**Kick-off: four-axis SCARA robot arm**

Builders of electronics assembly lines want a small table-mounted arm from a catalogue, to place connectors, coils and boards. They fit it themselves, often one person at a bench. We plan 1,200 a year.

**What it must do**
- Reach 400 mm and carry 4 kg, tool included, with at least 130 mm of vertical travel.
- Move at 600°/s in each arm joint, 1,100 mm/s vertically and 2,600°/s at the tool.
- Repeat a position within ±0.02 mm.
- Serve the front and both sides. A strip up to 250 mm wide behind it may be lost.
- Hold its load when power fails, and let an operator free it by hand.
- Start work without a homing run.

**What it must fit**
- Tables with four M8 holes on 120 x 124 mm; the foot stays within 220 x 160 mm.
- Tools that clamp on a 16 mm h7 shaft, with a passage for vacuum.
- Our separate cabinet: four 200 V servo channels, 800 W of rated motor power in all, and 24 V.
- Gripper services, from the back of the robot to the moving arm: two 6 mm air lines, one 4 mm air line and 15 signal wires on a D-sub.

**Limits**
- Mass at most 15 kg, so that one person can lift it on.
- Dry indoor use, IP20.
- A wrong command at full speed may cost a quick, cheap repair, but not the arm's main structure.
- Works cost at most €2,600 without the cabinet.

**About us**

We build industrial robots, with our own machining and assembly. We can't cut gearing or grind ball tracks, and the assembly bench has hand tools and a small press only.

# The design

## What 4 kg at 400 mm asks of each joint

The load with its shaft and collars is 4.34 kg, or 42.6 N. I estimate the outer arm at 5.6 kg, centred 0.30 m from the shoulder, and the inner arm at 2.2 kg.

- **Inertia at the shoulder, stretched:** 4.34 x 0.4² + 5.6 x 0.30² + 2.2 x 0.12² = 1.23 kg m².
- **Tilt at the shoulder bearing:** 36 N m at rest. A 400 N vertical thrust at full reach adds 160 N m.
- **Runaway into a stop at 600°/s:** ½ x 1.23 x 10.47², about 67 J.

A position error of 0.02 mm at 400 mm is 10 arc seconds. That rules out gearing with backlash.

## Choices that set the layout

The links are 225 and 175 mm.

| Question | Chosen | Alternative, and why it loses |
|---|---|---|
| Arm reduction | Strain wave units, 50:1, with crossed roller bearings | Planetary head: 3 arc minutes of play is 0.35 mm at the tool |
| Elbow motor | On the elbow | In the base, with a belt: saves 0.9 x 0.225² = 0.05 kg m², only 4%, and puts belt stretch into the joint |
| Lift and turn | One hollow shaft with screw and spline tracks, in two driven nuts | Separate screw beside a spline: needs a moving crosshead and more width |
| Tool reduction | Two belts, 10:1 in all | One belt from 18 teeth needs 180 teeth, a 172 mm pulley in an arm 114 mm wide |
| Cables to the outer arm | Overhead conduit with swivels | Through the joints: the motor shafts fill the reducers' centres |
| Main structure | Gravity die castings | Milled billet: the base alone starts as 19.2 x 14 x 16.8 cm, 12 kg of aluminium, and the cost aim can't bear the machine hours to cut most of it away |

## Four motors within 800 W

| Axis | Motor | Need | Capacity |
|---|---|---|---|
| Shoulder | 400 W, 1.27 N m | 56 N m peak / 50 = 1.12 N m before losses | Size 20 unit: 25 N m rated, 56 peak |
| Elbow | 200 W, 0.64 N m | 34 / 50 = 0.68 N m, briefly | Size 17 unit: 16 rated, 34 peak |
| Lift | 100 W, 0.32 N m | 150 N rated x 0.016 / 2π x 32/44 = 0.28 N m | Belt pulls 49 N at 400 N thrust, of 180 allowed |
| Tool | 100 W, 0.32 N m | 2.9 N m rated / 10 = 0.29 N m | Belts pull 84 and 279 N at 8 N m, of 180 and 400 allowed |

At top speed the arm motors run at 5,000 rpm, the lift motor at 5,670 and the tool motor at 4,330; all may reach 6,000. The tool belts are set to 42 and 180 N a span, so no span goes slack below peak torque.

## A load that would unscrew itself

The 16 mm lead runs backwards. If only the screw nut is held, the load turns the spline nut and sinks. So both 100 W motors carry the same 0.32 N m spring-applied brake. The load puts 42.6 x 0.016 / 2π = 0.108 N m on each nut. That is 0.079 N m at the lift motor, held four times over, and 0.011 N m at the tool motor. One button frees both brakes; in a power cut a backup battery in the cabinet keeps its 24 V on.

Turning the tool also moves the screw, so the controller must turn the lift motor with it.

## Stops meant to give way before the castings

At the shoulder's peak torque the stop takes 56 / 0.067 = 0.84 kN, which a urethane sleeve on an M10 screw head cushions. In a runaway the head crushes a replaceable aluminium block by about 3 mm at some 22 kN. The arm then rests near 134°, just short of the conduit fitting at 134.6°. That margin is thin: the motor's own push adds 56 x 0.067 = 4 J, and its spinning rotor adds more, so it must be tested, and the drivers' speed cap (see the check below) must keep the arm off the block. The elbow has an M8 screw with a thicker sleeve between two cast lugs. Urethane buffers the bottom of the stroke and rubber the top.

## Pieces and how they are made

| Pieces | Material | Process, and what it asks |
|---|---|---|
| Base, inner arm, outer arm frame | A356 | Gravity die: draft, walls of about 5 to 8 mm, milled seats; the base needs a sand core |
| Motor adapters | 6061-T6 | Turned in line, then drilled |
| Cover, nose cover | ABS | Moulded: even walls, draft |
| Nut plate, idler carrier | 6061-T6 | Milled |
| Stop blocks | 6061-T6 | Laser-cut plate, drilled |
| Arm lid | 5052-H32 | Laser-cut |
| Motor plates, panels, battery shelf | DC01 | Laser-cut; the shelf is bent |
| Brackets, clamp plate | S355 | Laser-cut, bent |
| Idler shaft, brake hubs | C45 | Turned, journal ground; sawn and milled |
| Stop collars | 303 | Turned, slit |
| Stroke buffer, battery pad | NBR | Die-cut |
| Two small boards | FR4 | Etched |

We can't cut gearing, so reducers, screw spline, pulleys and belts are bought. So are motors, brakes, bearings, conduit and connectors. Assembly takes hand tools and the small press, for dowels, idler bearings and clinch nuts; the press's force must be checked against what the clinch nuts need. The encoders are absolute, and a lithium pack in the base keeps their turn counts.

## Lining up two nuts on one shaft

The lower nut sits in the frame's 42 mm bore, the upper one in a separate plate on two dowels. Two fixed bores would bind the shaft, so the upper nut floats 0.2 mm each way. The shaft is run from end to end, and only then is the flange tightened.

## Twelve leads over the top

Three motor leads, three encoder leads, brake, user and earth leads and three air tubes pass a conduit whose fittings have a 27 mm bore. A rubber-lined clip under each fitting takes the pull off the plugs.

## Order of assembly, and service

1. Build each reducer, adapter and motor as a unit. Set the shoulder drive in the base, bolt on the inner arm, then fit the elbow drive and the frame.
2. Fit the spline nut, idler and output belt; then the nut plate with the tool motor and its brake, the shaft, and the lift motor.
3. Fit the lift brake, nose cover, brackets and the user panel with its harness.
4. Thread the cover over the harness's free end, then connect the base.

For service the shaft is run down, so that its upper collar lies below the cover's mouth, and the cover slides up the conduit. Belts are tightened by sliding the motor plates and the idler carrier.

## Check against the brief

| Target | Verdict |
|---|---|
| Reach 400 mm | Met: 225 + 175 |
| 4 kg payload | Drives suffice; the reducers' tilt ratings must be confirmed for 36 + 160 N m at the shoulder and 12 + 70 N m at the elbow |
| Travel 130 mm | Met: 150 mm |
| Speeds | Met singly. With the tool turning at full speed, lift in one direction falls to about 1,050 mm/s. Is that enough, or must the screw nut's pulley go from 44 to 42 teeth, which gives 1,100? |
| ±0.02 mm | To be tested |
| Front and sides, lost strip 250 mm | Front and sides met with ±130° and ±140°, no nearer than 145 mm to the shoulder axis. Strip missed at long reach: it is 200 mm wide out to 320 mm from that axis, but 2 x 400 x sin 50° = 613 mm at 400 mm. Can you accept that, or must the shoulder turn 180° - asin(125 / 400) = 162° each way, with the conduit fitting on a bracket behind the base, as no place on the base then clears the arm? |
| Hold load, release by hand | Met, with a backup battery in the cabinet. Holding: 4 times. Release: the button needs 24 V, which a full power cut would take away, so a 24 V, 1.2 Ah battery feeds it then. The two brakes take 2 x 6 = 12 W, which it can give for 24 x 1.2 / 12 = 2.4 hours at most. It doesn't feed the brake output, so the brakes still close by themselves |
| No homing | Met: absolute encoders, whose turn counts the pack can keep for 9.6 Ah / 0.1 mA = 96,000 hours, about 11 years before self-discharge |
| Table, foot | Met: four 9 mm holes on 120 x 124 mm; foot 192 x 140 mm, of 220 x 160 allowed |
| Tool shaft, vacuum | Met: 16 h7, 11 mm bore |
| Cabinet | Met: 400 + 200 + 100 + 100 = 800 W on four 200 V channels |
| Gripper services | Met: air tubes of 6, 6 and 4 mm, and 15 wires between two D-sub sockets, from rear panel to outer arm |
| 15 kg | About 13 kg by estimate; to be weighed |
| IP20 | Met: without a lip the cover's mouth would leave 13.5 mm ahead of the shaft, and a 12.5 mm ball would enter. A moulded lip across the front, at 19 mm radius, leaves 19 - 8 = 11 mm. Lifting the cover off past the conduit elbow takes 8 mm of that, so the bare shaft passes with 3 mm to spare. At the bottom of the stroke the shaft's end lies 9.5 mm below the mouth's rim, but its 30 mm collar then lets no ball over about 11 mm past |
| Structure survives a runaway | Missed by the stops alone: 22 kN on the screw head's 16 x 4 mm pocket would be 344 MPa, above A356's yield, if the thread took no share. The elbow has no crush block: ½ x (4.34 x 0.175² + 5.6 x 0.075²) x 10.47², at least 9 J, goes into its sleeve and the frame's cast lugs. The shoulder reducer's bearing also takes most of the 22 kN: only 12.1 x 0.30 x 1,200 rad/s² = 4.4 kN goes into slowing the arm. Slowing the outer arm at that rate would take 1,200 x (4.34 x 0.4 x 0.175 + 5.6 x 0.3 x 0.075) = 516 N m at the elbow, 15 times its reducer's peak. If bearing or reducer suffers, the repair is neither quick nor cheap. So each arm driver, whatever the command, caps the speed by the angle left before the stop, for the arm to halt short of it: at 56 N m the shoulder needs 67 / 56 = 1.2 rad, or 69°, to halt, and 69 x (1.23 + 516 / 1,200) / 1.23 = 93° or more if the elbow swings the same way at full speed and halts with it, of 260° of travel. The cap must be tested, and may slow lighter moves near the ends of the range |
| €2,600 | Not costed: quotes for castings and bought parts at 1,200 a year, and our own hours, must be added up before release. Cast structure, laser-cut plates and one motor and brake size for two axes serve it |

Other trade-offs:
- The shoulder needs 0.23 s to reach full speed when stretched and loaded, so only moves beyond about 140° get there.
- I estimate the first natural frequency at 17 Hz, to be tested; it will govern settling.
- The controller must guard the strip behind the base, and a tool wider than 60 mm needs a wider one.
- When the arm folds sideways, the conduit's ends close from 338 to under 190 mm and its crown rises. The headroom must be measured.
- While the release button is pressed, someone must hold the load. The drivers keep both quill motors' windings shorted whenever their torque is off, with or without power, so that a load let go sinks slowly; its speed must be measured, and the shaft will be stiffer to push.
- The two arm joints have no brakes; with power off they can be pushed round.
- An upward run into the buffer at full speed may push the lower stop collar along the shaft, since only its clamp holds it. That grip must be worked out before release; if it is too low, the collar needs a snap ring below it, as the upper one has above.

The battery, speed cap and shorted windings are work on the cabinet and its drivers, and all three hold up the arm's release. The strip and the screw nut's pulley wait for your answers; until then the model that follows keeps the shoulder's ±130° and the pulley's 44 teeth.

design.py (build123d, millimetres) builds the pieces and their assembly, and ends with product, the parts list, where each made piece names the folder of its shop programs. Its other words: bodies: what moves as one, the first standing still; joins: how the copies of a body hold; joints: a tree, each at 0 in the pose drawn; stops: copies that meet at the end of a range; couples: gears, screws, belts and cables; cables: drawn only; order: each copy with the way it comes from, and how far; show: about six seconds of the product at work; stands: false if it is held, hung or bolted down; mounted: what a wall, door or bench holds; yearly: how many are made in a year; spec: the ratings, loads, sizes and flows of such a product; drives: what moves each axis; tools: tool points with their payload; unit: two parts of one bought reducer or screw; tolerances: datums, sizes and fits that matter, by piece. Part 1 of 4:

FILE: design.py
import functools
import itertools
import math
from collections import namedtuple

from build123d import *


UP = (Align.CENTER, Align.CENTER, Align.MIN)
DOWN = (Align.CENTER, Align.CENTER, Align.MAX)

# Metric screws: coarse pitch, clearance hole, counterbore
PITCH = {3: 0.5, 4: 0.7, 5: 0.8, 8: 1.25, 10: 1.5}
CLEAR = {3: 3.4, 4: 4.5, 5: 5.5}
SINK = {3: 6, 4: 7.5, 5: 9}
CLINCH_HOLE = {3: 4.2, 4: 5.4, 5: 6.4}
LEAD_IN = 0.5
EDGE_BREAK = 0.3  # on every cut edge that a hand meets; where a recess ends in a curved cast skin it is cut but not drawn
SHEET, BEND_R = 2, 3
STOCK = 1.5  # machining allowance on the castings
PIN_D, PIN_L, PIN_IN, PIN_TIGHT, PIN_LOOSE = 4, 12, 8, 3.98, 4.02  # dowel pins, how far they are pressed in, and their two reamed holes
PIN_CLOCK = 4.1  # drilled for a dowel that only clocks what a spigot centres

# Axes
INNER_ARM, OUTER_ARM = 225, 175
REACH = INNER_ARM + OUTER_ARM
J1_RANGE, J2_RANGE, J4_RANGE = 130, 140, 360
STROKE, STROKE_UP = 150, 4.5
STROKE_OVERRUN = 2  # from each end of the stroke to its buffer
KEEP_OUT_Y = 100  # behind J1 the controller keeps the quill's axis this far from the middle plane: clear of the base, its plugs and the conduit

# Heights above the table
BASE_H = 164
ARM_Z, ARM_H = 174.5, 43.5
SEAM_Z = 282
QUILL_Z, QUILL_L = 148, 376

# Base
COLUMN_R, COLUMN_BACK, COLUMN_BACK_W, COLUMN_LEAN = 57.5, 129, 94, 0.5
ROOF_Z, ROOF_FALL, ROOF_EDGE_R = 168.5, 0.065, 1.5
FOOT_FRONT, FOOT_BACK, FOOT_W, FOOT_R = -60, 121, 140, 9
FOOT_EDGE_T, FOOT_ROOT_T, FOOT_SLOPE_W = 10, 19, 36
COVE = [(17, 6), (19, 1.8), (21, 0.3), (23, -0.4)]  # the blend of column and foot: height, growth
BOLT_D, BOLT_XS, BOLT_Y, BOLT_SEAT_Z, BOLT_SEAT_W = 9, (-22, 98), 62, 8, 16
DOWEL_D, DOWELS = 6, [(-6, -64), (-6, 64), (84, -BOLT_Y), (84, BOLT_Y)]
BOLTS = [(x, side * BOLT_Y) for x in BOLT_XS for side in (-1, 1)]
BASE_WALL, BASE_FLOOR, BASE_BACK_IN, BASE_CEILING, SEAT_RING_Z = 5.5, 6, 120, 159, 150
CORE_INSET = BASE_WALL + 0.7  # at the foot, where the leaning wall is thickest
RING_POCKET_Z, RING_BOSS_W = 156.5, 10  # the ring under the adapter is thin between its screws
FLOOR_RIB_X, FLOOR_RIB_W, FLOOR_RIB_H = 30, 16, 8  # across the floor: it feeds one flange of the foot from the other
SEAT_CUT_D = 115
GLAND_X, GLAND_Z, GLAND_FACE_D = 101, 166, 48  # clear of the arm at its hard stop
GLAND_M, GLAND_PITCH, GLAND_THREAD_L = 32, 1.5, 10  # M32 x 1.5 conduit thread
HATCH_X, HATCH_Z, HATCH_W, HATCH_H, HATCH_R = 126, 89, 82, 134, 6  # rear panel
HATCH_RIM, HATCH_PLAY, HATCH_THREAD = 9, 0.5, 8
HATCH_SCREWS = [(y, z) for y in (-36.5, 36.5) for z in (-58, 0, 58)]
EARTH_TAB, EARTH_TAB_W, EARTH_TAB_T, EARTH_SINK = (-26, 29), 11, 7, 7  # the base's earth stud, in the hatch

# Strain wave units of the hat type with a crossed roller bearing, and their servo motors
Reducer = namedtuple("Reducer", "size od pcd length spline_d spline_pcd bore seal_d")
Motor = namedtuple("Motor", "frame length flange pilot pilot_l pcd shaft shaft_l key key_l plug")
SHOULDER = Reducer(20, 90, 84, 32, 70, 62, 50, 73)
ELBOW = Reducer(17, 80, 74, 28.5, 60, 54, 43, 64)
RATIO, SPLINE_H = 50, 12
REDUCER_SCREWS = 12  # all four rings have tapped holes on an even pitch; makers' hole patterns differ
MOTOR_400 = Motor(60, 105, 6, 50, 3, 70, 14, 30, 5, 20, 12)
MOTOR_200 = Motor(60, 85, 6, 50, 3, 70, 11, 30, 4, 20, 12)
MOTOR_100 = Motor(40, 70, 5, 30, 2.5, 46, 8, 25, 0, 0, 10)
MOTOR_100_LEADS = MOTOR_100._replace(plug=6)  # with outlets for flying leads in place of plugs
FLAT = 0.5  # depth of the flats that set screws bear on
CORD, CORD_SEAT, CORD_GROOVE = 1.5, 1.15, 2  # O-ring cord, the depth of its seat, and the width of a closed one

# Motor adapters; z = 0 is the motor's face
ADAPTER_H, SPLINE_Z, SPLINE_SINK, PILOT_DEPTH = 14, 12, 6.5, 3.3
RING_D, RING_H = 108, 9
SPIGOT_PLAY = 0.02
SPIGOT_D, RING_PCD, RING_SCREWS, RING_SINK, RING_THREAD = 88, 98, 8, 4.5, 9
ELBOW_ADAPTER_D, FRAME_PCD = 84, 73
MOTOR_THREAD, FRAME_THREAD = 7.5, 10
RING_PIN, ELBOW_PIN = (RING_PCD / 2, 0), (35, 11.5)  # the dowels that clock the adapters
J1_MOTOR_Z = BASE_H + RING_H - ADAPTER_H
J2_MOTOR_Z = 233.5

# Arm stops: a cap screw at each joint, whose sunk head wears a urethane sleeve for the motor's peak torque and slow hits
Stop = namedtuple("Stop", "r m sink_d sink boss_d sleeve_bore sleeve_d overrun")  # overrun: degrees from the end of the working range to the sleeve
J1_STOP = Stop(67, 10, 16.2, 4, 22, 15.7, 19, 0.3)
J2_STOP = Stop(54, 8, 13.2, 2, 20, 12.7, 22, 0.5)
STOP_L, STOP_THREAD, SLEEVE_H = 16, 18, 6
J1_STOP_Z, J1_STOP_FACE_D = ARM_Z - SLEEVE_H - 1, 34
LUG_W, LUG_L, LUG_H, LUG_R, LUG_DRAFT = 18, 18, 6, 2, 2  # at J2 two lugs of the frame meet the sleeve
# At J1 two screwed-on blocks meet it, each with a lug of the arm behind it. In a runaway (67 J) the screw's head crushes a block by 3 at about 22 kN:
# the arm rests at about 134 degrees, short of the gland at 134.6, and block, screw and sleeve are renewed
BLOCK_NOSE, BLOCK_SCREW, BLOCK_HEEL = 7, 21, 25.5  # from the middle of the cradle that takes the sleeve
BLOCK_NOSE_W, BLOCK_HEEL_W, BLOCK_SINK, BLOCK_THREAD = 15, 24, 3.2, 9
BACKING_L, BACKING_STOCK, BACKING_BOSS_R = 14, 1, 16
BACKING_CORE, BACKING_CORE_D, BACKING_CORE_H = (-8, 19.5), 8, 28  # hollows the thick metal over each block: toward the axis, and from the cradle

# Zero marks, each for a 4 mm gauge pin; J3 and J4 are zeroed on the quill's end and its flat
J1_ZERO = (0, 54.5)  # a groove across the shoulder ring and the inner arm, on the far side
J1_ZERO_H, J2_ZERO_R, J2_ZERO_DEPTH = 8, 46.5, 8  # the groove in the inner arm's nose leads the pin into a hole in the frame

# Inner arm; z = 0 is its underside
ARM_R1, ARM_R2, ARM_TAPER = 54, 47.5, 3.5
CREASE_Z, CREASE_FROM, CREASE_TO, CREASE_DRAFT = 21.5, -82, -44, 3
ARM_SKIN, ARM_RIB, ARM_WALL = 5, 4, 6
J1_SEAT = J1_MOTOR_Z + SPLINE_Z + SHOULDER.length - ARM_Z
J2_SEAT = J2_MOTOR_Z - SPLINE_Z - ELBOW.length - ARM_Z
ARM_GRIP = 6  # metal under the heads of the reducer screws
BAY_FROM, BAY_TO, BAY_R = -210, -68, 5.5  # hollow between the joints
LID_LAP, LID_DEPTH, LID_PLAY, LID_THREAD, LID_BOSS_W = 2.5, 4, 0.3, 7, 7
LID_SCREWS = [(x, side * y) for x, y in ((-148, 36.5), (-98, 38)) for side in (-1, 1)]

# Outer arm; the origin is the quill's axis at the seam, and the elbow lies at +x
PLAN = [(-45, 0), (-44, 13), (-40, 24), (-30, 31.5), (-12, 37), (10, 42.5), (35, 48), (67, 53.5), (100, 56), (140, 57), (175, 56), (196, 51.5), (214, 39.5), (226, 21.5), (230.5, 0)]
NOSE_L = 110  # how far back the nose's own lean reaches
COVER_ROWS = [(0, 0, 0), (45, 2.3, 3.5), (90, 5.8, 16), (145, 12, 34)]  # height, inset all round, further inset at the nose
ROOF = [(-70, 16), (-33, 51), (0, 83), (25, 107), (44, 121.5), (70, 128), (110, 131.5), (160, 133), (200, 132), (240, 129)]
COVER_WALL, COVER_EDGE_R = 3, 8
TURRET_Z, TURRET_R, TURRET_FRONT, TURRET_CORNER, TURRET_DRAFT, TURRET_WALL, TURRET_BLEND = 106, 19.5, 24, 6, 4, 2.5, 3
LIP_R, LIP_T = 19, 2  # across the front of the turret's mouth: keeps a 12.5 ball out, and lets the bare quill pass when the cover is lifted off 8 to one side
FRAME_H = 57
FRAME_ROWS = [(-FRAME_H, 5.5, 2.5), (-40, 2.8, 0), (-20, 1, 0), (0, 0, 0)]
FRAME_FLOOR, FRAME_EDGE_R = 5, 3.5
TUB_ROWS = [(FRAME_FLOOR - FRAME_H, 9.8, 2), (-36, 8.3, 0), (-18, 7.3, 0), (4, 6.5, 0)]
BELT_ROOM_D, BELT_ROOM_Z = 64, -45.5  # milled in the nose's wall round the J4 output belt
GATE_AT, GATE_RELIEF_D, GATE_RELIEF = (130, 54.6), 3, 0.8  # room in the frame for the scar of the cover's gate
RIDGE_IN, RIDGE_H, RIDGE_DRAFT, SEAL_T = 4.3, 3, 0.15, 2  # the ridge holds the cover's rim through a squeezed foam strip
CHIN_Z, CHIN_R, CHIN_FRONT, CHIN_W = -67, 34.5, 37, 30
CHIN_ROWS = [(CHIN_Z - STOCK, -0.2, 0), (2 - FRAME_H, 1.2, 1), (-35, 1.6, 1)]  # height, growth, shift toward the elbow
NUT_BOSS_Z, NUT_BOSS_R = -49, 28
ELBOW_PAD_Z, ELBOW_PAD_R, MOTOR_WAY = -41, 48, 62
ELBOW_SEAT_Z = J2_MOTOR_Z - SEAM_Z
DECK_Z, DECK_T, POST_R, POST_THREAD, POST_STOCK = 27, 11, 5.5, 11, 1.2
DECK_POSTS = [(x, side * y) for x, y in ((34, 35), (80, 41)) for side in (-1, 1)]
DECK_PINS = [(24, side * 34) for side in (-1, 1)]  # the first stands in a hole of the nut plate, the second in a slot
PIN_SLOT, PIN_SLOT_L, PIN_SLOT_DEPTH = 4.05, 2, 5
CARRIER_Z, CARRIER_X, CARRIER_Y = -19, 57, 36.5
JACK_Y, JACK_PAD_X, JACK_PAD, JACK_PAD_TOP = 29, 40.5, 10, -8  # two jack screws in the idler's carrier push off from cast pads
CARRIER_POSTS = [(CARRIER_X, side * CARRIER_Y) for side in (-1, 1)]
BRACKET_Z, BRACKET_X, BRACKET_FOOT_Y, BRACKET_FOOT_XS = 4, 163, 46.5, (-14, 3)
BRACKET_POSTS = [(BRACKET_X + dx, side * BRACKET_FOOT_Y) for dx in BRACKET_FOOT_XS for side in (-1, 1)]
POSTS = [(DECK_POSTS, DECK_Z), (CARRIER_POSTS, CARRIER_Z), (BRACKET_POSTS, BRACKET_Z)]
BOSS_R, BOSS_INSET, BOSS_LEAN, POST_DRAFT = 6.3, 4.8, 0.045, 0.02
FEED_PAD_X, FEED_PAD_Y, FEED_PAD_Z = (CARRIER_X + DECK_POSTS[3][0]) / 2, 40, -43  # joins the feet of two bosses on each side, so that one riser feeds both
FEED_PAD_W, FEED_PAD_TURN = 12, 9
BOSSES = [(((DECK_PINS[1][0] + DECK_POSTS[1][0]) / 2, DECK_PINS[1][1]), DECK_POSTS[1][0] - DECK_PINS[1][0], RIDGE_H), (DECK_POSTS[3], 0, RIDGE_H), (CARRIER_POSTS[1], 0, CARRIER_Z - 3),
          ((BRACKET_X + sum(BRACKET_FOOT_XS) / 2, BRACKET_FOOT_Y), BRACKET_FOOT_XS[1] - BRACKET_FOOT_XS[0], RIDGE_H)]  # place, length, top

# Nose cover; z = 0 lies against the chin
CONE_H, CONE_R, CAP_H, CAP_R, CAP_HOLE = 13.5, 30, 29, 21.3, 33
NOSE_WALL, NOSE_PCD, NOSE_GRIP, NOSE_EDGE_R = 2.2, 61, 6.5, 1.2
NOSE_INSIDE_R, NOSE_ROOT_R, NOSE_FLOOR = 1.1, 0.8, 1.8  # its level walls are thinner, so that the rounded corners don't sink
NOSE_PLAY = 0.5  # between the screw bosses and the spline nut's flange
NOSE_SLOT_H = 1.5  # each screw hole lies open to the cone this far above its seat, so that its outer wall ends in a land that the mould fills

# User panel; the origin is the conduit's swivel on the panel's face
PANEL_Z, PANEL_TILT = 129, 2.5
PANEL_FRONT, PANEL_FRONT_W, PANEL_WIDE_AT, PANEL_R, PANEL_BACK = -110, 48, -50, 34.5, 37.5
PANEL_PLAY, SKIRT_H = 0.6, 1.2  # the cover's window round the panel
PANEL_SCREWS = [(u, side * v) for u, v in ((-31, 27.5), (21, 22)) for side in (-1, 1)]
COVER_SCREWS = [(u, side * v) for u, v in ((-77, 24.5), (-48, 27.5)) for side in (-1, 1)]
EAR_W, EAR_T, EAR_HOLE = 12, 3, 7  # the cover's ears lie on the panel
EAR_WASHER_T, EAR_SQUEEZE = 2, 0.4  # a rubber washer under each screw's head presses the ear down
PANEL_UNIONS = [(-95, -10), (-95, 10), (-78, 0)]  # two of 6 mm, one of 4 mm
PANEL_DSUB, PANEL_BUTTON, PANEL_LAMP = (-60, 0), (-41, -12), (-41, 12)
BRACKET_L, BRACKET_W, BRACKET_FOOT_W = 42, 74, 102
BRACKET_EDGE = [(30, -15), (17.5, -15), (8.5, -21.5), (-20, -21.5), (-22, -20.5), (-68, -20.5), (-71, -17.5), (-85, -17.5)]  # of its upper flange, clear of the panel's nuts
BRACKET_LOBE = [(-85, -32), (-56, -35), (-24, -35)]  # the flange's outer edge ahead of the bend: 7 of metal lie round each clinch nut
BRAKE_BOARD, BRAKE_BOARD_Z = (38, 56), 64
Header = namedtuple("Header", "series pitch height at")  # height: of the board with the plug in
BRAKE_PLUGS = {"harness": Header("XH", 2.5, 11.5, (0, 15)), "lamp": Header("PH", 2, 10, (-8, 5)), "button": Header("ZH", 1.5, 8.5, (8, 5)),
               "J3 brake": Header("VH", 3.96, 18, (5.5, -18)), "J4 brake": Header("VH", 3.96, 18, (-5.5, -18))}  # four JST series, so that no plug fits a wrong header; the two for the brakes latch, and lie in parallel
BRACKET_EARTH = (9, 42)
LeadPlug = namedtuple("LeadPlug", "length width height at")
POWER_PLUG, ENCODER_PLUG = LeadPlug(24, 10, 10, (14, 64)), LeadPlug(24, 18, 7, (14, 82))  # of the J3 motor: unlike in ways, pitch and shell
PLUG_FOOT = 9  # from the end that the motor's lead enters

# Under each conduit fitting a rubber-lined P-clip squeezes the harness from 19 to 18; ties hold what runs on past a motor or the brake
CLIP_D, CLIP_W, CLIP_T, CLIP_LINER, CLIP_BEND, CLIP_M, CLIP_HOLE = 18, 12, 0.8, 1.5, 1.5, 5, 5.3
CLIP_SCREW_AT, CLIP_END, CLIP_RUN, CLIP_ARC, CLIP_WIDE = 15, 21, 7.5, 297, 14.4
CLIP_SCREW_L = 10  # its small head passes the clip's loop
CLIP_AXIS, CLIP_LEGS_T = CLIP_D / 2 + CLIP_LINER + CLIP_T, 2 * CLIP_T + 0.2
CLIP_LUG_X, CLIP_LUG_Z, CLIP_LUG_W, CLIP_LUG_T, CLIP_WEB, CLIP_FACE_D = 86, 137, 12, 11, 6, 19  # in the base
CLAMP_X, CLAMP_Z, CLAMP_W, CLAMP_ARM_W, CLAMP_ARM_END = -10.5, 106, 20, 16, 6  # the clamp plate, in the brackets' axes: the clip's seat, the flange and the arm
CLAMP_TOP = CLAMP_Z + CLAMP_ARM_W / 2
CLAMP_SCREWS = [(x, CLAMP_TOP - CLAMP_W / 2) for x in (1, 14)]
TRAY_Z, TRAY_Y, TRAY_W, TRAY_FRONT, TRAY_NECK = 77, -11, 26, -68, 10  # it carries the air tubes over the brake
TUBE_TIES, TUBE_ROW = [(x, TRAY_Y) for x in (-38, -62)], 16
LEAD_D = 4.5  # of the motors' power and encoder leads
LEAD_TIES = [(-12, z) for z in (29, 43)]  # on the harness bracket, for the J3 motor's two leads
J4_TIE_Z = -65  # round the J4 motor's cap and its two leads
BRAKE_LEAD_D, BRAKE_TIE, BRAKE_TIE_W = 2.5, (-12, 18), 9  # a tie on the board bracket keeps the J4 brake's lead off the pulley

# Rear panel; the origin is the middle of its inner face, y is up
REAR_UNIONS = [(-23, 13), (-23, -10), (-23, -30)]
REAR_SOCKET, REAR_DSUB = (9, 3), (0, 50)
SOCKET_CUT, SOCKET_HOLES, SOCKET_BASE = (35, 52), (32, 70), (43, 80)  # heavy-duty connector, size 6B
DSUB_CUT, DSUB_PITCH = (28.8, 11.4), 33.3  # D-sub, shell size A, mounted from behind
UNION_M = {6: 12, 4: 10}
SHELF_Z, SHELF_L, SHELF_W, SHELF_BACK_H, SHELF_FRONT_H = -54.5, 78, 62, 18, 69
SHELF_SCREWS = [(-20, SHELF_Z + 11), (20, SHELF_Z + 11)]
BATTERY_BOARD, BATTERY_BOARD_Z, BOARD_T, BOARD_INSET, BOARD_STANDOFF = (58, 44), 45, 1.6, 4, 8
BATTERY_PLUGS = {"J2": (-17.5, 8), "J3": (0, 8), "J4": (17.5, 8), "J1": (17.5, -3), "cabinet": (-8, -3), "battery": (0, 16.5), "new battery": (-16, 16.5)}
EARTH_BLOCK_AT, EARTH_BLOCK, EARTH_EARS, EARTH_BLOCK_PITCH = (6, 81), (25, 22, 18), (43, 10, 3), 34  # on the shelf's front, over the board
EARTH_WAYS = [(4.1 * (k - 2.5), y) for y in (4, -4) for k in range(6)]
SHELF_EAR_W, SHELF_EAR_H = 50, 90
CELL_D, CELL_L = 14.5, 50.5  # ER14505
PAD_W, PAD_L, PAD_T, PAD_R = 27, 56, 1.5, 3
PACK_Z = SHEET + PAD_T
PACK_X, TIE_Y, TIE_W, TIE_T, TIE_SLOT = -42, 15, 3.6, 1.2, (2.5, 6)

# Ball screw spline 1616 and its two nuts
QUILL_D, QUILL_BORE, LEAD, TOOL_END = 16, 11, 16, 29
NUT_D, NUT_FLANGE_D, NUT_FLANGE_T, NUT_PCD, NUT_RING_L, BARREL_D = 42, 54, 4, 48, 17, 32.5
SPLINE_BARREL, SPLINE_PCD = (-20.5, 26), 25  # ends of the barrel from the flange's seat
SCREW_BARREL, SCREW_PCD = (-27.5, 10.5), 25.5
NUT_THREAD = 7
NUT_FLOAT_D = 42.4  # the screw nut's ring floats 0.2 each way in its plate until the quill has lined it up
SCREW_NUT_Z = DECK_Z + DECK_T - NUT_FLANGE_T
COLLAR_D, COLLAR_T, COLLAR_SLIT, COLLAR_SCREW_AT, COLLAR_SEAT, COLLAR_SINK, COLLAR_TURN = 30, 8, 1.5, 11.3, 4, 5.8, 231
WIRE_D, WIRE_GAP, WIRE_GROOVE_R, COLLAR_RECESS_D, COLLAR_RECESS = 1.6, 3.5, 0.9, 17.8, 3.2  # snap ring DIN 7993 A16, hooped by the upper collar
WIRE_Z = QUILL_L - COLLAR_RECESS + WIRE_D / 2
BUFFER_D, BUFFER_BORE, BUFFER_T = 30, 18, 3
DROP_BUFFER_L, THRUST_D, THRUST_T = 30, 32, 1.5  # the lower end of the stroke: 4 kg falling its whole length squeeze the buffer by 5

# Belt drives, all 3GT: pitch, width, teeth of the driving and the driven pulley, teeth of the belt
Belt = namedtuple("Belt", "pitch width small large teeth")
LIFT_BELT = Belt(3, 9, 32, 44, 116)  # pulls 49 N at peak thrust, of 180 allowed
FIRST_BELT = Belt(3, 9, 20, 60, 80)  # pulls 84 N at peak torque and 100 N at the driver's limit, of 180 allowed; set to 42 N a span, which the motor's shaft may carry
SECOND_BELT = Belt(3, 20, 18, 60, 84)  # pulls 279 N at peak torque and 335 N at the driver's limit, of 400 allowed; set to 180 N a span
Tooth = namedtuple("Tooth", "land height back root tip")  # land and back from the pitch line
TOOTH = Tooth(0.381, 1.14, 0.89, 2.1, 1)  # belts and pulleys share the round 3GT profile; it is drawn with straight flanks
PULLEY_HUB_D, PULLEY_RIM, PULLEY_PLAY = 18, 1, 1
PULLEY_PILOT, PULLEY_GRIP, PULLEY_BORE, NUT_PULLEY_HUB_D, PULLEY_DISH_D = 3, 6, 17, 38, 44
SPLINE_PULLEY_HUB, SCREW_PULLEY_HUB = 0.5, 1.5
PLATE_T, PLATE_L, SLIDE = 4, 42, 8  # half a slot's travel slackens a belt enough to pass the flanges
J3_MOTOR_Y, J4_MOTOR_Y = -23, 24
J3_PLATE_SCREWS = [(79, -9.5), (79, -23), (60, -12.5)]
J4_PLATE_SCREWS = [(76, 27), (76, 9), (60, 18)]
J4_TONGUE_L, WEDGE_M, WEDGE_L, WEDGE_TIP_D, WEDGE_Y, WEDGE_OFF = 62, 8, 10, 2, 27, 2.5  # a cone point beside the tongue's end drives the J4 motor plate 1.5 each way
DECK_NOSE_R, DECK_BACK, DECK_RIM, DECK_SINK, KEY_WAY_D = 31, 88, 6, 4.5, 6
CARRIER_T, CARRIER_H, CARRIER_W, CARRIER_L, CARRIER_R = 10, 25, 24, 86, 20
JACK_L, JACK_THREAD = 20, 12
BEARING_BORE, BEARING_RING_D, BEARING_D, BEARING_W = 12, 18.4, 32, 10  # two bearings 6201, one at each end of the carrier's bore
SPACER_BORE, SPACER_D, SPACER_L = 12.1, 17, CARRIER_H - 2 * BEARING_W  # between their inner rings
JOURNAL_D, IDLER_COLLAR_D, IDLER_COLLAR_T = 12.005, 17, 1.5  # the journal is ground to k5
IDLER_BELOW, IDLER_ABOVE, IDLER_WEB, IDLER_NECK_D = 31, 35, 7.5, 11.9  # over the large pulley 3.5 are free, for its belt to pass on its side
Pulley = namedtuple("Pulley", "belt teeth bore hub grip")  # grip: the length on the shaft that the set screws are centred in
LIFT_DRIVER = Pulley(LIFT_BELT, LIFT_BELT.small, MOTOR_100.shaft, 0, 12)
TURN_DRIVER = Pulley(FIRST_BELT, FIRST_BELT.small, MOTOR_100.shaft, 0, 12)
IDLER_INPUT = Pulley(FIRST_BELT, FIRST_BELT.large, 10, 0, IDLER_WEB)
IDLER_OUTPUT = Pulley(SECOND_BELT, SECOND_BELT.small, 9, 6.5, 7.5)

# A brake on each quill motor: the load would screw the quill down through either nut that is free to turn
HUB_W, HUB_L, HUB_R, BRAKE_POST_Y, BRAKE_POST_L, J4_POST_L = 16, 8, 1, 22, 14, 15
BRAKE_POSTS = [(0, -BRAKE_POST_Y), (0, BRAKE_POST_Y)]

# Conduit NW29 and its fittings
CONDUIT_D, FITTING_BORE, FITTING_D, FITTING_NUT_D = 34.5, 27, 46.5, 42.5
SWIVEL_H, ELBOW_R, ELBOW_ANGLE, ELBOW_D, MOUTH_L, MOUTH_DEPTH = 18, 26, 45, 37, 33, 16
BUNDLE = {"user": (6, 6.2, 2), "air 1": (6, 2.9, -5.9), "air 2": (6, 0.2, 2.1), "air 3": (4, 6.9, -3), "earth": (2.5, -5.7, -5.8), "brake": (4, -4.9, 5.7),
          "J2 power": (LEAD_D, -7, 2), "J2 encoder": (LEAD_D, -6.9, -2.5), "J3 power": (LEAD_D, -2.4, -2.4), "J3 encoder": (LEAD_D, -2.3, -6.9),
          "J4 power": (LEAD_D, -1, 7.2), "J4 encoder": (LEAD_D, 3.5, 6.4)}  # diameter, and place: toward the outside of the conduit's arch, y


def pitch_r(teeth, pitch):
    return teeth * pitch / (2 * math.pi)


def centres(belt):
    """The distance between the two axes at which a belt is taut."""
    small, large = pitch_r(belt.small, belt.pitch), pitch_r(belt.large, belt.pitch)
    free = belt.teeth * belt.pitch - math.pi * (small + large)
    return (free + math.sqrt(free**2 - 8 * (large - small) ** 2)) / 4


def on_circle(d, count, start=0):
    return [(d / 2 * math.cos(math.radians(start + 360 * k / count)), d / 2 * math.sin(math.radians(start + 360 * k / count))) for k in range(count)]


def corners(w, h, centre=(0, 0)):
    return [(centre[0] + i * w / 2, centre[1] + j * h / 2) for i in (-1, 1) for j in (-1, 1)]


def board_holes(size):
    return corners(size[0] - 2 * BOARD_INSET, size[1] - 2 * BOARD_INSET)


def both_sides(half):
    return half + [(x, -y) for x, y in half[::-1] if y]


IDLER = (centres(SECOND_BELT), 0)
J4_MOTOR = (IDLER[0] + math.sqrt(centres(FIRST_BELT) ** 2 - J4_MOTOR_Y**2), J4_MOTOR_Y)
J3_MOTOR = (math.sqrt(centres(LIFT_BELT) ** 2 - J3_MOTOR_Y**2), J3_MOTOR_Y)
WEDGE = (J4_MOTOR[0] - J4_TONGUE_L - WEDGE_OFF, WEDGE_Y)
SMALL_MOTOR_SCREWS = on_circle(MOTOR_100.pcd, 2, 45)
PANEL = Plane(Location((BRACKET_X, 0, PANEL_Z), (0, -PANEL_TILT, 0)))
BRACKET_TOP = Plane(Pos(-BRACKET_X, 0, -BRACKET_Z) * PANEL.offset(-SHEET).location)


def drilled(m, thread):
    """Depth of the tap drill's full diameter under a blind thread."""
    return thread + 2 * PITCH[m]


class TappedHole(BasePartObject):
    """A blind thread at its major diameter, with the tap drill and its point below."""

    def __init__(self, m, thread):
        core, depth = (m - PITCH[m]) / 2, drilled(m, thread)
        outline = Wire.make_polygon([(0, 0, 0), (m / 2, 0, 0), (m / 2, 0, -thread), (core, 0, -thread), (core, 0, -depth), (0, 0, -depth - core * math.tan(math.radians(20)))])
        super().__init__(Solid.revolve(Face(outline), 360, Axis.Z), mode=Mode.SUBTRACT)


class Seat(BasePartObject):
    """A flat-bottomed bore with a lead-in at its mouth."""

    def __init__(self, d, depth, above=0.0, lead_in=LEAD_IN):
        r = d / 2
        mouth = [(0, 0, above), (r + lead_in, 0, above)] if above else [(0, 0, 0)]
        outline = Wire.make_polygon([*mouth, (r + lead_in, 0, 0), (r, 0, -lead_in), (r, 0, -depth), (0, 0, -depth)])
        super().__init__(Solid.revolve(Face(outline), 360, Axis.Z), mode=Mode.SUBTRACT)


class PinHole(BasePartObject):
    """Blind and reamed for a dowel pin, which is pressed in to its height."""

    def __init__(self, d=PIN_TIGHT, depth=PIN_IN + 1):
        r, drill = d / 2, PIN_D / 2 - 0.1
        outline = Wire.make_polygon([(0, 0, 0), (r + LEAD_IN, 0, 0), (r, 0, -LEAD_IN), (r, 0, -depth), (drill, 0, -depth), (drill, 0, -depth - 1), (0, 0, -depth - 1 - drill * math.tan(math.radians(20)))])
        super().__init__(Solid.revolve(Face(outline), 360, Axis.Z), mode=Mode.SUBTRACT)


def level(z):
    return Plane.XY.offset(z)


def underside(z):
    """A face at height z that looks down."""
    return Plane((0, 0, z), x_dir=(1, 0, 0), z_dir=(0, 0, -1))


def turned(*outline):
    """A solid of revolution about z from (radius, z) points."""
    with BuildPart() as part:
        with BuildSketch(Plane.XZ):
            Polygon(*outline, align=None)
        revolve(axis=Axis.Z)
    return part.part


def elbow_lugs():
    """They hang from z = 0, on either side of -x."""
    face = 180 - J2_RANGE - J2_STOP.overrun - math.degrees(math.asin(J2_STOP.sleeve_d / 2 / J2_STOP.r))
    back = face - math.degrees(LUG_L / J2_STOP.r)
    with BuildPart() as lugs:
        with BuildSketch() as outline:
            Polygon(*[on_circle(2 * J2_STOP.r + side * LUG_W, 1, 180 - angle)[0] for side, angle in ((-1, face), (1, face), (1, back), (-1, back))], align=None)
            fillet(outline.vertices(), LUG_R)
        extrude(amount=-LUG_H, taper=LUG_DRAFT)
        mirror(about=Plane.XZ)
    return lugs.part


# Under the inner arm: where the J1 stop screw stands when it meets a block, which lies toward +y
BLOCKS = [Rot(0, 0, side * (J1_RANGE + J1_STOP.overrun)) * Pos(J1_STOP.r, 0) * Rot(0, 0, 90 - 90 * side) for side in (-1, 1)]


def beside_cradles(outward, behind):
    return [tuple((block * Pos(side * outward, behind)).position)[:2] for side, block in zip((-1, 1), BLOCKS)]


BLOCK_SCREWS, BACKINGS = beside_cradles(0, BLOCK_SCREW), beside_cradles(0, BLOCK_HEEL + BACKING_L / 2)


# ---------------------------------------------------------------- base


def column_outline(grow=0.0, back=COLUMN_BACK, corner=3.0):
    """A round front, flanks that close in toward the back, and a back drafted from the middle."""
    r, half = COLUMN_R + grow, COLUMN_BACK_W / 2
    touch = math.atan2(half, COLUMN_BACK) + math.acos(COLUMN_R / math.hypot(COLUMN_BACK, half))
    flank = (r * math.cos(touch), r * math.sin(touch))
    heel = (back, (r - back * math.cos(touch)) / math.sin(touch))
    with BuildSketch() as outline:
        with BuildLine():
            Polyline(*both_sides([flank, heel, (back + heel[1] / 40, 0)]))
            ThreePointArc(flank, (-r, 0), (flank[0], -flank[1]))
        make_face()
        fillet([v for v in outline.vertices() if v.X > back - 1 and abs(v.Y) > 1], corner)
    return outline.sketch


def foot_outline():
    with BuildSketch() as outline:
        Polygon(*both_sides([(FOOT_FRONT - 1.5, 0), (FOOT_FRONT, -FOOT_W / 2), (FOOT_BACK, -FOOT_W / 2), (COLUMN_BACK, -COLUMN_BACK_W / 2 - 2), (COLUMN_BACK + 1.5, 0)]), align=None)
        fillet([v for v in outline.vertices() if v.X < 0 and abs(v.Y) > 1], FOOT_R)
        fillet([v for v in outline.vertices() if abs(v.X - FOOT_BACK) < 0.1], 4)
    return outline.sketch


def hatch_outline(grow=0.0):
    with BuildSketch() as outline:
        RectangleRounded(HATCH_W + 2 * grow, HATCH_H + 2 * grow, HATCH_R + max(grow, 0))
    return outline.sketch


HATCH = Plane((HATCH_X, 0, HATCH_Z), x_dir=(0, 1, 0), z_dir=(1, 0, 0))
CLIP_LUG = Plane((CLIP_LUG_X, -CLIP_SCREW_AT, CLIP_LUG_Z), x_dir=(0, 1, 0), z_dir=(1, 0, 0))


@functools.cache
def base_body():
    """The outside as cast; the die parts at y = 0."""
    with BuildPart() as foot:
        extrude(level(-2 * STOCK) * foot_outline(), amount=COVE[-1][0] + 1 + 2 * STOCK, dir=(0, 0, 1))
        with BuildPart(mode=Mode.INTERSECT):
            skirt = column_outline(FOOT_SLOPE_W, COLUMN_BACK + FOOT_SLOPE_W, 20)
            loft([level(-2 * STOCK) * skirt, level(FOOT_EDGE_T) * skirt, level(FOOT_ROOT_T) * column_outline(-1, COLUMN_BACK - 1)], ruled=True)
            loft([level(z) * column_outline(grow, COLUMN_BACK + grow, 3 + grow) for z, grow in COVE])
        with BuildSketch(level(BOLT_SEAT_Z)) as seats:  # bolt seats, open to the sides; the rear ones take in a dowel hole
            for x0, x1 in ((BOLT_XS[0], BOLT_XS[0]), (DOWELS[2][0], BOLT_XS[1])):
                with Locations(((x0 + x1) / 2, BOLT_Y - BOLT_SEAT_W / 2)):
                    Trapezoid(x1 - x0 + BOLT_SEAT_W + 1, 20, 88, rotation=180, align=(Align.CENTER, Align.MAX))
            fillet(seats.vertices().group_by(Axis.Y)[0], BOLT_SEAT_W / 2 - 0.5)
            mirror(about=Plane.XZ)
        extrude(amount=FOOT_ROOT_T, mode=Mode.SUBTRACT)
    with BuildPart() as body:
        lean = (ROOF_Z + 1) * math.tan(math.radians(COLUMN_LEAN))
        loft([level(0) * column_outline(), level(ROOF_Z + 1) * column_outline(-lean, COLUMN_BACK - lean)], ruled=True)
        add(foot.part)
        with BuildSketch(Plane.YZ):  # crowned roof, and drafted stock under the foot
            edge = FOOT_W / 2 + 1
            Polygon((0, ROOF_Z), (-edge, ROOF_Z - ROOF_FALL * edge), (-edge, -1), (0, -2.5), (edge, -1), (edge, ROOF_Z - ROOF_FALL * edge), align=None)
        extrude(amount=2 * COLUMN_BACK, both=True, mode=Mode.INTERSECT)
        fillet([e for e in body.edges() if e.bounding_box().min.Z > BASE_H and abs(e.center().Y) > 1], ROOF_EDGE_R)
    return body.part


@functools.cache
def base_core(prints=10.0):
    """The room inside, with its two openings drawn out as core prints."""
    with BuildPart() as core:
        extrude(level(BASE_FLOOR) * column_outline(-CORE_INSET, BASE_BACK_IN, 6), amount=BASE_CEILING - BASE_FLOOR, dir=(0, 0, 1))
        fillet(core.edges().group_by(Axis.Z)[0] + core.edges().group_by(Axis.Z)[-1], 4)
        with BuildSketch(Plane.XZ) as rib:
            with Locations((FLOOR_RIB_X, BASE_FLOOR - 1)):
                Trapezoid(FLOOR_RIB_W, FLOOR_RIB_H + 1, 80, align=(Align.CENTER, Align.MIN))
            fillet(rib.vertices().group_by(Axis.Y)[-1], 3)
        extrude(amount=COLUMN_R, both=True, mode=Mode.SUBTRACT)
        fillet(core.edges(Select.NEW), 2)
        with Locations(level(SEAT_RING_Z)):  # the ring that takes the adapter's screws
            add(turned((0, 0), (COLUMN_R - 3, 0), (COLUMN_R + 3, BASE_CEILING - SEAT_RING_Z + 1), (0, BASE_CEILING - SEAT_RING_Z + 1)), mode=Mode.SUBTRACT)
            fillet(core.edges(Select.NEW), 2)
            with BuildSketch(level(SEAT_RING_Z)):  # boss under the J1 stop
                SlotCenterPoint((J1_STOP.r - J1_STOP.boss_d / 2, 0), (J1_STOP.r, 0), J1_STOP.boss_d)
            extrude(amount=BASE_H - SEAT_RING_Z, taper=-10, mode=Mode.SUBTRACT)
            Cylinder(SPIGOT_D / 2 - STOCK, ROOF_Z - SEAT_RING_Z + prints, align=UP)
        with BuildPart() as pockets:  # the ring is cored out between its front screws; behind, it stays thick to feed the stop's boss
            with BuildSketch(level(RING_POCKET_Z)) as outline:
                Circle(COLUMN_R - CORE_INSET)
                Circle(RING_PCD / 3, mode=Mode.SUBTRACT)
                with PolarLocations(RING_PCD / 2, RING_SCREWS, 22.5):
                    Rectangle(RING_PCD / 2, RING_BOSS_W, mode=Mode.SUBTRACT)
                add(outline.faces().sort_by(Axis.X)[-3:], mode=Mode.SUBTRACT)
                fillet(outline.vertices(), 3)
            extrude(amount=SEAT_RING_Z - 4 - RING_POCKET_Z)
            fillet(pockets.edges().group_by(Axis.Z)[-1], 2)
        extrude(HATCH.offset(BASE_BACK_IN - HATCH_X - 2) * hatch_outline(-HATCH_RIM), amount=COLUMN_BACK - BASE_BACK_IN + 2 + prints, dir=(1, 0, 0))
        with BuildSketch(CLIP_LUG.offset(STOCK)) as lug:  # the lug of the harness clip hangs from the ceiling on a thin web
            Circle(CLIP_LUG_W / 2)
            Rectangle(CLIP_WEB, BASE_H - CLIP_LUG_Z, align=(Align.CENTER, Align.MIN))
            fillet(lug.vertices().filter_by_position(Axis.Y, 1, CLIP_LUG_W / 2), CLIP_WEB)
        extrude(amount=-CLIP_LUG_T - STOCK, mode=Mode.SUBTRACT)
        with Locations((GLAND_X, 0, BASE_CEILING)):  # room for the gland's thread
            Cylinder(GLAND_M / 2 + 1.5, GLAND_THREAD_L, align=DOWN)
        with BuildSketch(HATCH.offset(STOCK - EARTH_SINK)):  # the tab of the earth stud
            SlotCenterPoint((-HATCH_W / 2, EARTH_TAB[1]), EARTH_TAB, EARTH_TAB_W)
        extrude(amount=-EARTH_TAB_T - STOCK, mode=Mode.SUBTRACT)
    return core.part


def make_base():
    with BuildPart() as base:
        add(base_body())
        add(base_core(), mode=Mode.SUBTRACT)
        split(bisect_by=Plane.XY)
        chamfer(base.edges().group_by(Axis.Z)[0], EDGE_BREAK)
        with Locations(level(BASE_H)):
            Cylinder(SEAT_CUT_D / 2, 10, align=UP, mode=Mode.SUBTRACT)
            Seat(SPIGOT_D, BASE_H - SEAT_RING_Z)
            with Locations(*on_circle(RING_PCD, RING_SCREWS, 22.5)):
                TappedHole(4, RING_THREAD)
            with Locations(RING_PIN):
                PinHole()
        with Locations((J1_STOP.r, 0, J1_STOP_Z)):
            Cylinder(J1_STOP_FACE_D / 2, 10, align=UP, mode=Mode.SUBTRACT)
            Cylinder(J1_STOP.sink_d / 2, J1_STOP.sink, align=DOWN, mode=Mode.SUBTRACT)
            Cylinder(J1_STOP.m / 2, J1_STOP_Z - SEAT_RING_Z, align=DOWN, mode=Mode.SUBTRACT)
        with Locations((GLAND_X, 0, GLAND_Z)):
            Cylinder(GLAND_FACE_D / 2, 10, align=UP, mode=Mode.SUBTRACT)
            Cylinder(GLAND_M / 2, GLAND_Z - BASE_CEILING + 1, align=DOWN, mode=Mode.SUBTRACT)
        for places, d in ((BOLTS, BOLT_D), (DOWELS, DOWEL_D)):
            with Locations(*places), Locations(underside(0)):
                Seat(d, FOOT_ROOT_T)
        extrude(HATCH * hatch_outline(HATCH_PLAY), amount=10, dir=(1, 0, 0), mode=Mode.SUBTRACT)
        with Locations(HATCH), Locations(*HATCH_SCREWS):
            Cylinder(2, HATCH_THREAD, align=DOWN, mode=Mode.SUBTRACT)  # tapped through the rim
        with Locations(HATCH.offset(-EARTH_SINK)), Locations(EARTH_TAB):
            Cylinder(EARTH_TAB_W / 2 + 1, EARTH_SINK, align=UP, mode=Mode.SUBTRACT)
            Cylinder(2, EARTH_TAB_T, align=DOWN, mode=Mode.SUBTRACT)
        with Locations(CLIP_LUG):
            Cylinder(CLIP_FACE_D / 2, 2 * STOCK, align=UP, mode=Mode.SUBTRACT)
            Cylinder(CLIP_M / 2, CLIP_LUG_T, align=DOWN, mode=Mode.SUBTRACT)
    return base.part


# ---------------------------------------------------------------- motor adapters


def motor_seal_z(reducer):
    """The motor's O-ring lies on its flange or, where the bore is narrower than the pilot, on the pilot's end."""
    return MOTOR_400.pilot_l if reducer.bore < MOTOR_400.pilot else 0


def motor_seal_d(reducer):
    return reducer.bore + 2 * (CORD if motor_seal_z(reducer) else CORD_GROOVE)


def drive_features(reducer):
    """What both adapters have: a bore that the wave generator passes, with an O-ring at each end, the seats of motor and circular spline, and their screws."""
    Hole(reducer.bore / 2)
    with Locations(level(ADAPTER_H)):
        Seat(reducer.spline_d, ADAPTER_H - SPLINE_Z)
    for z, d in ((SPLINE_Z - CORD_SEAT, reducer.bore + 2 * CORD), (motor_seal_z(reducer), motor_seal_d(reducer))):
        with Locations(level(z)):
            Cylinder(d / 2, CORD_SEAT, align=UP, mode=Mode.SUBTRACT)
    with Locations(underside(0 if motor_seal_z(reducer) else CORD_SEAT)):
        Seat(MOTOR_400.pilot, PILOT_DEPTH)
    with Locations(underside(0)):
        with Locations(*on_circle(reducer.spline_pcd, REDUCER_SCREWS)):
            CounterBoreHole(CLEAR[3] / 2, SINK[3] / 2, SPLINE_SINK, ADAPTER_H)
        with Locations(*on_circle(MOTOR_400.pcd, 4, 45)):
            TappedHole(4, MOTOR_THREAD)


def make_shoulder_adapter():
    with BuildPart() as adapter:
        Cylinder((SPIGOT_D - SPIGOT_PLAY) / 2, ADAPTER_H, align=UP)
        with Locations(level(ADAPTER_H)):
            Cylinder(RING_D / 2, RING_H, align=DOWN)
        chamfer([e for e in adapter.edges().filter_by(GeomType.CIRCLE) if e.radius > SPIGOT_D / 2 or e.center().Z < 1], LEAD_IN)
        drive_features(SHOULDER)
        with Locations(level(ADAPTER_H)), Locations(*on_circle(RING_PCD, RING_SCREWS, 22.5)):
            CounterBoreHole(CLEAR[4] / 2, SINK[4] / 2, RING_SINK, RING_H)
        with Locations(underside(ADAPTER_H - RING_H)), Locations(RING_PIN):
            Seat(PIN_CLOCK, RING_H)
        with Locations(J1_ZERO):
            Hole(PIN_D / 2)
    return adapter.part


def make_elbow_adapter():
    with BuildPart() as adapter:
        Cylinder((ELBOW_ADAPTER_D - SPIGOT_PLAY) / 2, ADAPTER_H, align=UP)
        chamfer(adapter.edges().filter_by(GeomType.CIRCLE), LEAD_IN)
        drive_features(ELBOW)
        with Locations(underside(0)), Locations(*on_circle(FRAME_PCD, 4)):
            TappedHole(5, FRAME_THREAD)
        with Locations(underside(0)), Locations(ELBOW_PIN):
            PinHole()
    return adapter.part


# ---------------------------------------------------------------- inner arm

ARM_FLANK = math.asin((ARM_R1 - ARM_R2) / INNER_ARM)


def arm_half_width(x, inset=0.0):
    return (ARM_R1 - inset + x * math.sin(ARM_FLANK)) / math.cos(ARM_FLANK)


def arm_outline(inset, flare=0.0):
    """Two round ends joined by tangents. With flare, the flanks turn outward ahead of the shoulder."""
    r1, r2 = ARM_R1 - inset, ARM_R2 - inset
    elbow = (-INNER_ARM - r2 * math.sin(ARM_FLANK), r2 * math.cos(ARM_FLANK))
    shoulder = (-r1 * math.sin(ARM_FLANK), r1 * math.cos(ARM_FLANK))
    with BuildSketch() as outline:
        with BuildLine():
            ThreePointArc(elbow, (-INNER_ARM - r2, 0), (elbow[0], -elbow[1]))
            if flare:
                far = 2 * ARM_R1
                wide = arm_half_width(far, inset) + flare * (far - CREASE_FROM) / (CREASE_TO - CREASE_FROM)
                Polyline(*both_sides([elbow, (CREASE_FROM, arm_half_width(CREASE_FROM, inset)), (far, wide)]))
            else:
                ThreePointArc(shoulder, (r1, 0), (shoulder[0], -shoulder[1]))
                Line(elbow, shoulder)
                Line((elbow[0], -elbow[1]), (shoulder[0], -shoulder[1]))
        make_face()
    return outline.sketch


WAIST_INSET = ARM_TAPER * CREASE_Z / ARM_H + CREASE_Z * math.tan(math.radians(CREASE_DRAFT))


def bay_outline(grow=0.0):
    """The hollow between the two joints."""
    inset = WAIST_INSET + ARM_WALL - grow
    with BuildSketch() as outline:
        Polygon(*both_sides([(x, -arm_half_width(x, inset)) for x in (BAY_FROM, BAY_TO + grow)]), align=None)
        with Locations((-INNER_ARM, 0)):
            Circle(ELBOW.od / 2 + 8 - grow, mode=Mode.SUBTRACT)
        for x, y in BACKINGS:  # solid metal ties the stop's lugs to the walls
            SlotCenterPoint((x, 1.5 * y), (x, y), 2 * (BACKING_BOSS_R - grow), mode=Mode.SUBTRACT)
        fillet(outline.vertices(), BAY_R + grow)
    return outline.sketch

@functools.cache
def inner_arm_body():
    with BuildPart() as arm:
        loft([level(0) * arm_outline(0), level(ARM_H) * arm_outline(ARM_TAPER)], ruled=True)
        spread = (ARM_H + 1) * math.tan(math.radians(CREASE_DRAFT))
        loft([level(0) * arm_outline(WAIST_INSET, WAIST_INSET), level(ARM_H + 1) * arm_outline(WAIST_INSET - spread, WAIST_INSET)], ruled=True, mode=Mode.INTERSECT)
        fillet(arm.edges().group_by(Axis.Z)[-1], 1.2)
        with BuildSketch():  # the lugs behind the stop blocks
            with Locations(*BLOCKS), Locations((0, BLOCK_HEEL - BACKING_STOCK)):
                RectangleRounded(BLOCK_HEEL_W, BACKING_L + BACKING_STOCK, LUG_R, align=(Align.CENTER, Align.MIN))
        extrude(amount=-LUG_H, taper=LUG_DRAFT)
    return arm.part


@functools.cache
def inner_arm_casting():
    with BuildPart() as arm:
        add(inner_arm_body())
        with BuildPart(mode=Mode.SUBTRACT) as bay:
            loft([level(0) * bay_outline(), level(ARM_H - ARM_SKIN) * bay_outline(-1.4)], ruled=True)
            fillet(bay.edges().group_by(Axis.Z)[-1], 3)
            middle = (LID_SCREWS[0][0] + LID_SCREWS[-1][0]) / 2
            for x, y in LID_SCREWS:  # a boss for each lid screw, and a rib from the two nearer the elbow to the middle
                with BuildSketch(level(LID_DEPTH - 1)):
                    SlotCenterPoint((x, y * 1.05), (x, y), LID_BOSS_W)
                extrude(amount=ARM_H, taper=-1.5, mode=Mode.SUBTRACT)
            with BuildSketch(level(ARM_H - J2_STOP.sink - drilled(J2_STOP.m, STOP_THREAD) - ARM_SKIN)):  # boss under the J2 stop
                SlotCenterPoint((J2_STOP.r - INNER_ARM - J2_STOP.boss_d / 2, 0), (J2_STOP.r - INNER_ARM, 0), J2_STOP.boss_d)
            extrude(amount=ARM_H, taper=-1.5, mode=Mode.SUBTRACT)
            for x, y in LID_SCREWS[:2]:
                with BuildSketch(level(LID_DEPTH + 6)):
                    SlotCenterPoint((middle, 0), (x, y), ARM_RIB)
                extrude(amount=ARM_H, taper=-1.5, mode=Mode.SUBTRACT)
        for reducer, mouth, seat in ((SHOULDER, level(0), J1_SEAT), (ELBOW, Pos(-INNER_ARM, 0) * underside(ARM_H).location, ARM_H - J2_SEAT)):  # cored seats
            r, dish = reducer.od / 2 - STOCK, reducer.seal_d / 2 - 2
            deep = seat + (ARM_H - J1_SEAT - ARM_SKIN if reducer is SHOULDER else 4)
            with Locations(mouth):
                add(turned((0, 0), (r + 0.5, 0), (r - 0.5, seat - STOCK), (dish, seat - STOCK), (dish - 1, deep - 2), (dish - 3, deep), (0, deep)), mode=Mode.SUBTRACT)
        with BuildPart(mode=Mode.SUBTRACT) as dish:
            with Locations((-INNER_ARM, 0)):
                Cone(30, 28, J2_SEAT - 4 - ARM_SKIN, align=UP)
            fillet(dish.edges().group_by(Axis.Z)[-1], 3)
        with BuildPart(mode=Mode.SUBTRACT) as pins:
            with Locations(*beside_cradles(*BACKING_CORE)):
                Cone(BACKING_CORE_D / 2, BACKING_CORE_D / 2 - 0.75, BACKING_CORE_H, align=UP)
            fillet(pins.edges().group_by(Axis.Z)[-1], 2)
    return arm.part


def make_inner_arm():
    with BuildPart() as arm:
        add(inner_arm_casting())
        for reducer, mouth, seat, back in ((SHOULDER, underside(0).location, J1_SEAT, level(ARM_H).location), (ELBOW, Pos(-INNER_ARM, 0, ARM_H), ARM_H - J2_SEAT, Pos(-INNER_ARM, 0) * underside(0).location)):
            with Locations(mouth):
                Seat(reducer.od, seat)
            with Locations(back), Locations(*on_circle(reducer.pcd, REDUCER_SCREWS)):
                Seat(SINK[3], ARM_H - seat - ARM_GRIP, lead_in=EDGE_BREAK)
                Cylinder(CLEAR[3] / 2, ARM_H - seat, align=DOWN, mode=Mode.SUBTRACT)
        with Locations((-INNER_ARM, 0, J2_SEAT)):  # the J2 output seal is laid in from above
            Cylinder(ELBOW.seal_d / 2 + CORD, CORD_SEAT, align=DOWN, mode=Mode.SUBTRACT)
        with Locations((J2_STOP.r - INNER_ARM, 0, ARM_H)):
            Seat(J2_STOP.sink_d, J2_STOP.sink, lead_in=EDGE_BREAK)
            with Locations(level(-J2_STOP.sink)):
                TappedHole(J2_STOP.m, STOP_THREAD)
        with Locations(*BLOCKS), Locations((0, BLOCK_HEEL)):  # the faces that the stop blocks bear on
            Box(BLOCK_HEEL_W, 2 * BACKING_STOCK, LUG_H, align=(Align.CENTER, Align.MAX, Align.MAX), mode=Mode.SUBTRACT)
        with Locations(*[(x, y, 0) for x, y in BLOCK_SCREWS]), Locations(underside(0)):
            TappedHole(3, BLOCK_THREAD)
        with Locations(J1_ZERO):
            Cylinder(PIN_D / 2, J1_ZERO_H, align=UP, mode=Mode.SUBTRACT)
        with Locations((-INNER_ARM - J2_ZERO_R, 0)):
            Cylinder(PIN_D / 2, ARM_H, align=UP, mode=Mode.SUBTRACT)
        extrude(bay_outline(LID_LAP), amount=LID_DEPTH, dir=(0, 0, 1), mode=Mode.SUBTRACT)
        chamfer(arm.edges(Select.LAST).group_by(Axis.Z)[0], EDGE_BREAK)
        with Locations(underside(LID_DEPTH)), Locations(*LID_SCREWS):
            TappedHole(3, LID_THREAD)
    return arm.part


def stop_block_flat():
    """The origin is the middle of the cradle."""
    with BuildSketch() as flat:
        Polygon((-BLOCK_NOSE_W / 2, BLOCK_NOSE), (BLOCK_NOSE_W / 2, BLOCK_NOSE), (BLOCK_HEEL_W / 2, BLOCK_HEEL), (-BLOCK_HEEL_W / 2, BLOCK_HEEL), align=None)
        fillet(flat.vertices().group_by(Axis.Y)[-1], 1)
        Circle(J1_STOP.sleeve_d / 2, mode=Mode.SUBTRACT)
    return flat.sketch


def make_stop_block():
    with BuildPart() as block:
        extrude(stop_block_flat(), amount=LUG_H, dir=(0, 0, 1))
        with Locations((0, BLOCK_SCREW, LUG_H)):
            CounterBoreHole(CLEAR[3] / 2, SINK[3] / 2, BLOCK_SINK, LUG_H)
    return block.part


def arm_lid_flat():
    with BuildSketch() as flat:
        add(bay_outline(LID_LAP - LID_PLAY))
        with Locations(*LID_SCREWS):
            Circle(CLEAR[3] / 2 + 0.1, mode=Mode.SUBTRACT)
    return flat.sketch


def make_arm_lid():
    with BuildPart() as lid:
        extrude(arm_lid_flat(), amount=SHEET, dir=(0, 0, 1))
    return lid.part


# ---------------------------------------------------------------- outer arm


def normals(points, closed):
    """The direction to the left of a row of points, at each of them."""
    ends = (points[-1], points[0]) if closed else (points[0], points[-1])
    row = [ends[0], *points, ends[1]]
    return [Vector(0, 0, 1).cross(after - before).normalized() for before, after in zip(row, row[2:])]


def plan(z, inset=0.0, nose=0.0):
    """The outer arm's outline at height z: the seam's, drawn in by inset, and at the nose by so much more."""
    ring = [Vector(x, y, z) for x, y in both_sides(PLAN[::-1])]
    steps = [0, *itertools.accumulate((b - a).length for a, b in zip(ring, ring[1:] + ring[:1]))]
    points = [p + inward * inset + Vector(nose * max(0, 1 - (p.X - PLAN[0][0]) / NOSE_L), 0, 0) for p, inward in zip(ring, normals(ring, True))]
    return Face(Wire([Edge.make_spline(points, periodic=True, parameters=steps)]))


def chin():
    """The round boss under the nose, and the tongue at its front."""
    with BuildPart() as boss:
        for z, grow, back in CHIN_ROWS:
            with BuildSketch(Plane((back, 0, z))):
                Circle(CHIN_R + grow)
        loft(ruled=True)
        with BuildSketch(level(CHIN_Z - STOCK)):
            RectangleRounded(CHIN_FRONT - 0.2, CHIN_W, 8, align=(Align.MAX, Align.CENTER))
        extrude(amount=24, taper=-2)
    return boss.part


@functools.cache
def frame_body():
    """The outside up to the seam, where the die parts."""
    with BuildPart() as frame:
        loft([plan(*row) for row in FRAME_ROWS])
        fillet(frame.edges().group_by(Axis.Z)[0], FRAME_EDGE_R)
        add(chin())
        with Locations((OUTER_ARM, 0, -FRAME_H)):
            add(elbow_lugs())
        with Locations(level(CHIN_Z - STOCK)):  # cored bore of the spline nut
            Cone(NUT_D / 2 - STOCK, NUT_D / 2 - STOCK - 0.7, NUT_BOSS_Z - CHIN_Z + STOCK, align=UP, mode=Mode.SUBTRACT)
        with Locations((OUTER_ARM, 0, -FRAME_H)):  # cored seat of the elbow adapter
            Cone(ELBOW_ADAPTER_D / 2 - STOCK, ELBOW_ADAPTER_D / 2 - STOCK - 0.4, ELBOW_SEAT_Z - STOCK + FRAME_H, align=UP, mode=Mode.SUBTRACT)
    return frame.part


@functools.cache
def frame_tub():
    """The room inside, with the way for the J2 motor."""
    with BuildPart() as tub:
        loft([plan(*row) for row in TUB_ROWS])
        fillet(tub.edges().group_by(Axis.Z)[0], 3)
        with Locations(level(NUT_BOSS_Z)):
            Cone(NUT_BOSS_R + 2, NUT_BOSS_R, 8, align=DOWN, mode=Mode.SUBTRACT)
        with Locations((OUTER_ARM, 0, ELBOW_PAD_Z + 1)):
            Cone(ELBOW_PAD_R + 3, ELBOW_PAD_R + 2, 16, align=DOWN, mode=Mode.SUBTRACT)
        with BuildSketch(Plane((OUTER_ARM, 0, ELBOW_SEAT_Z - STOCK))):
            RectangleRounded(MOTOR_WAY, MOTOR_WAY, 5)
        extrude(amount=ELBOW_PAD_Z + 2 - ELBOW_SEAT_Z + STOCK, taper=-2)
    return tub.part


def frame_ridge():
    with BuildPart() as ridge:
        loft([plan(0, RIDGE_IN), plan(RIDGE_H, RIDGE_IN + RIDGE_DRAFT)], ruled=True)
    return ridge.part


def make_cover_seal():
    """Stuck round the ridge; it is drawn as thick as it is before the cover squeezes it."""
    with BuildPart() as seal:
        for inset, mode in ((RIDGE_IN - SEAL_T, Mode.ADD), (RIDGE_IN, Mode.SUBTRACT)):
            loft([plan(0, inset), plan(RIDGE_H, inset + RIDGE_DRAFT)], ruled=True, mode=mode)
    return seal.part


def half_width(x):
    (x0, y0), (x1, y1) = next((a, b) for a, b in zip(PLAN, PLAN[1:]) if b[0] > x)
    return y0 + (y1 - y0) * (x - x0) / (x1 - x0)
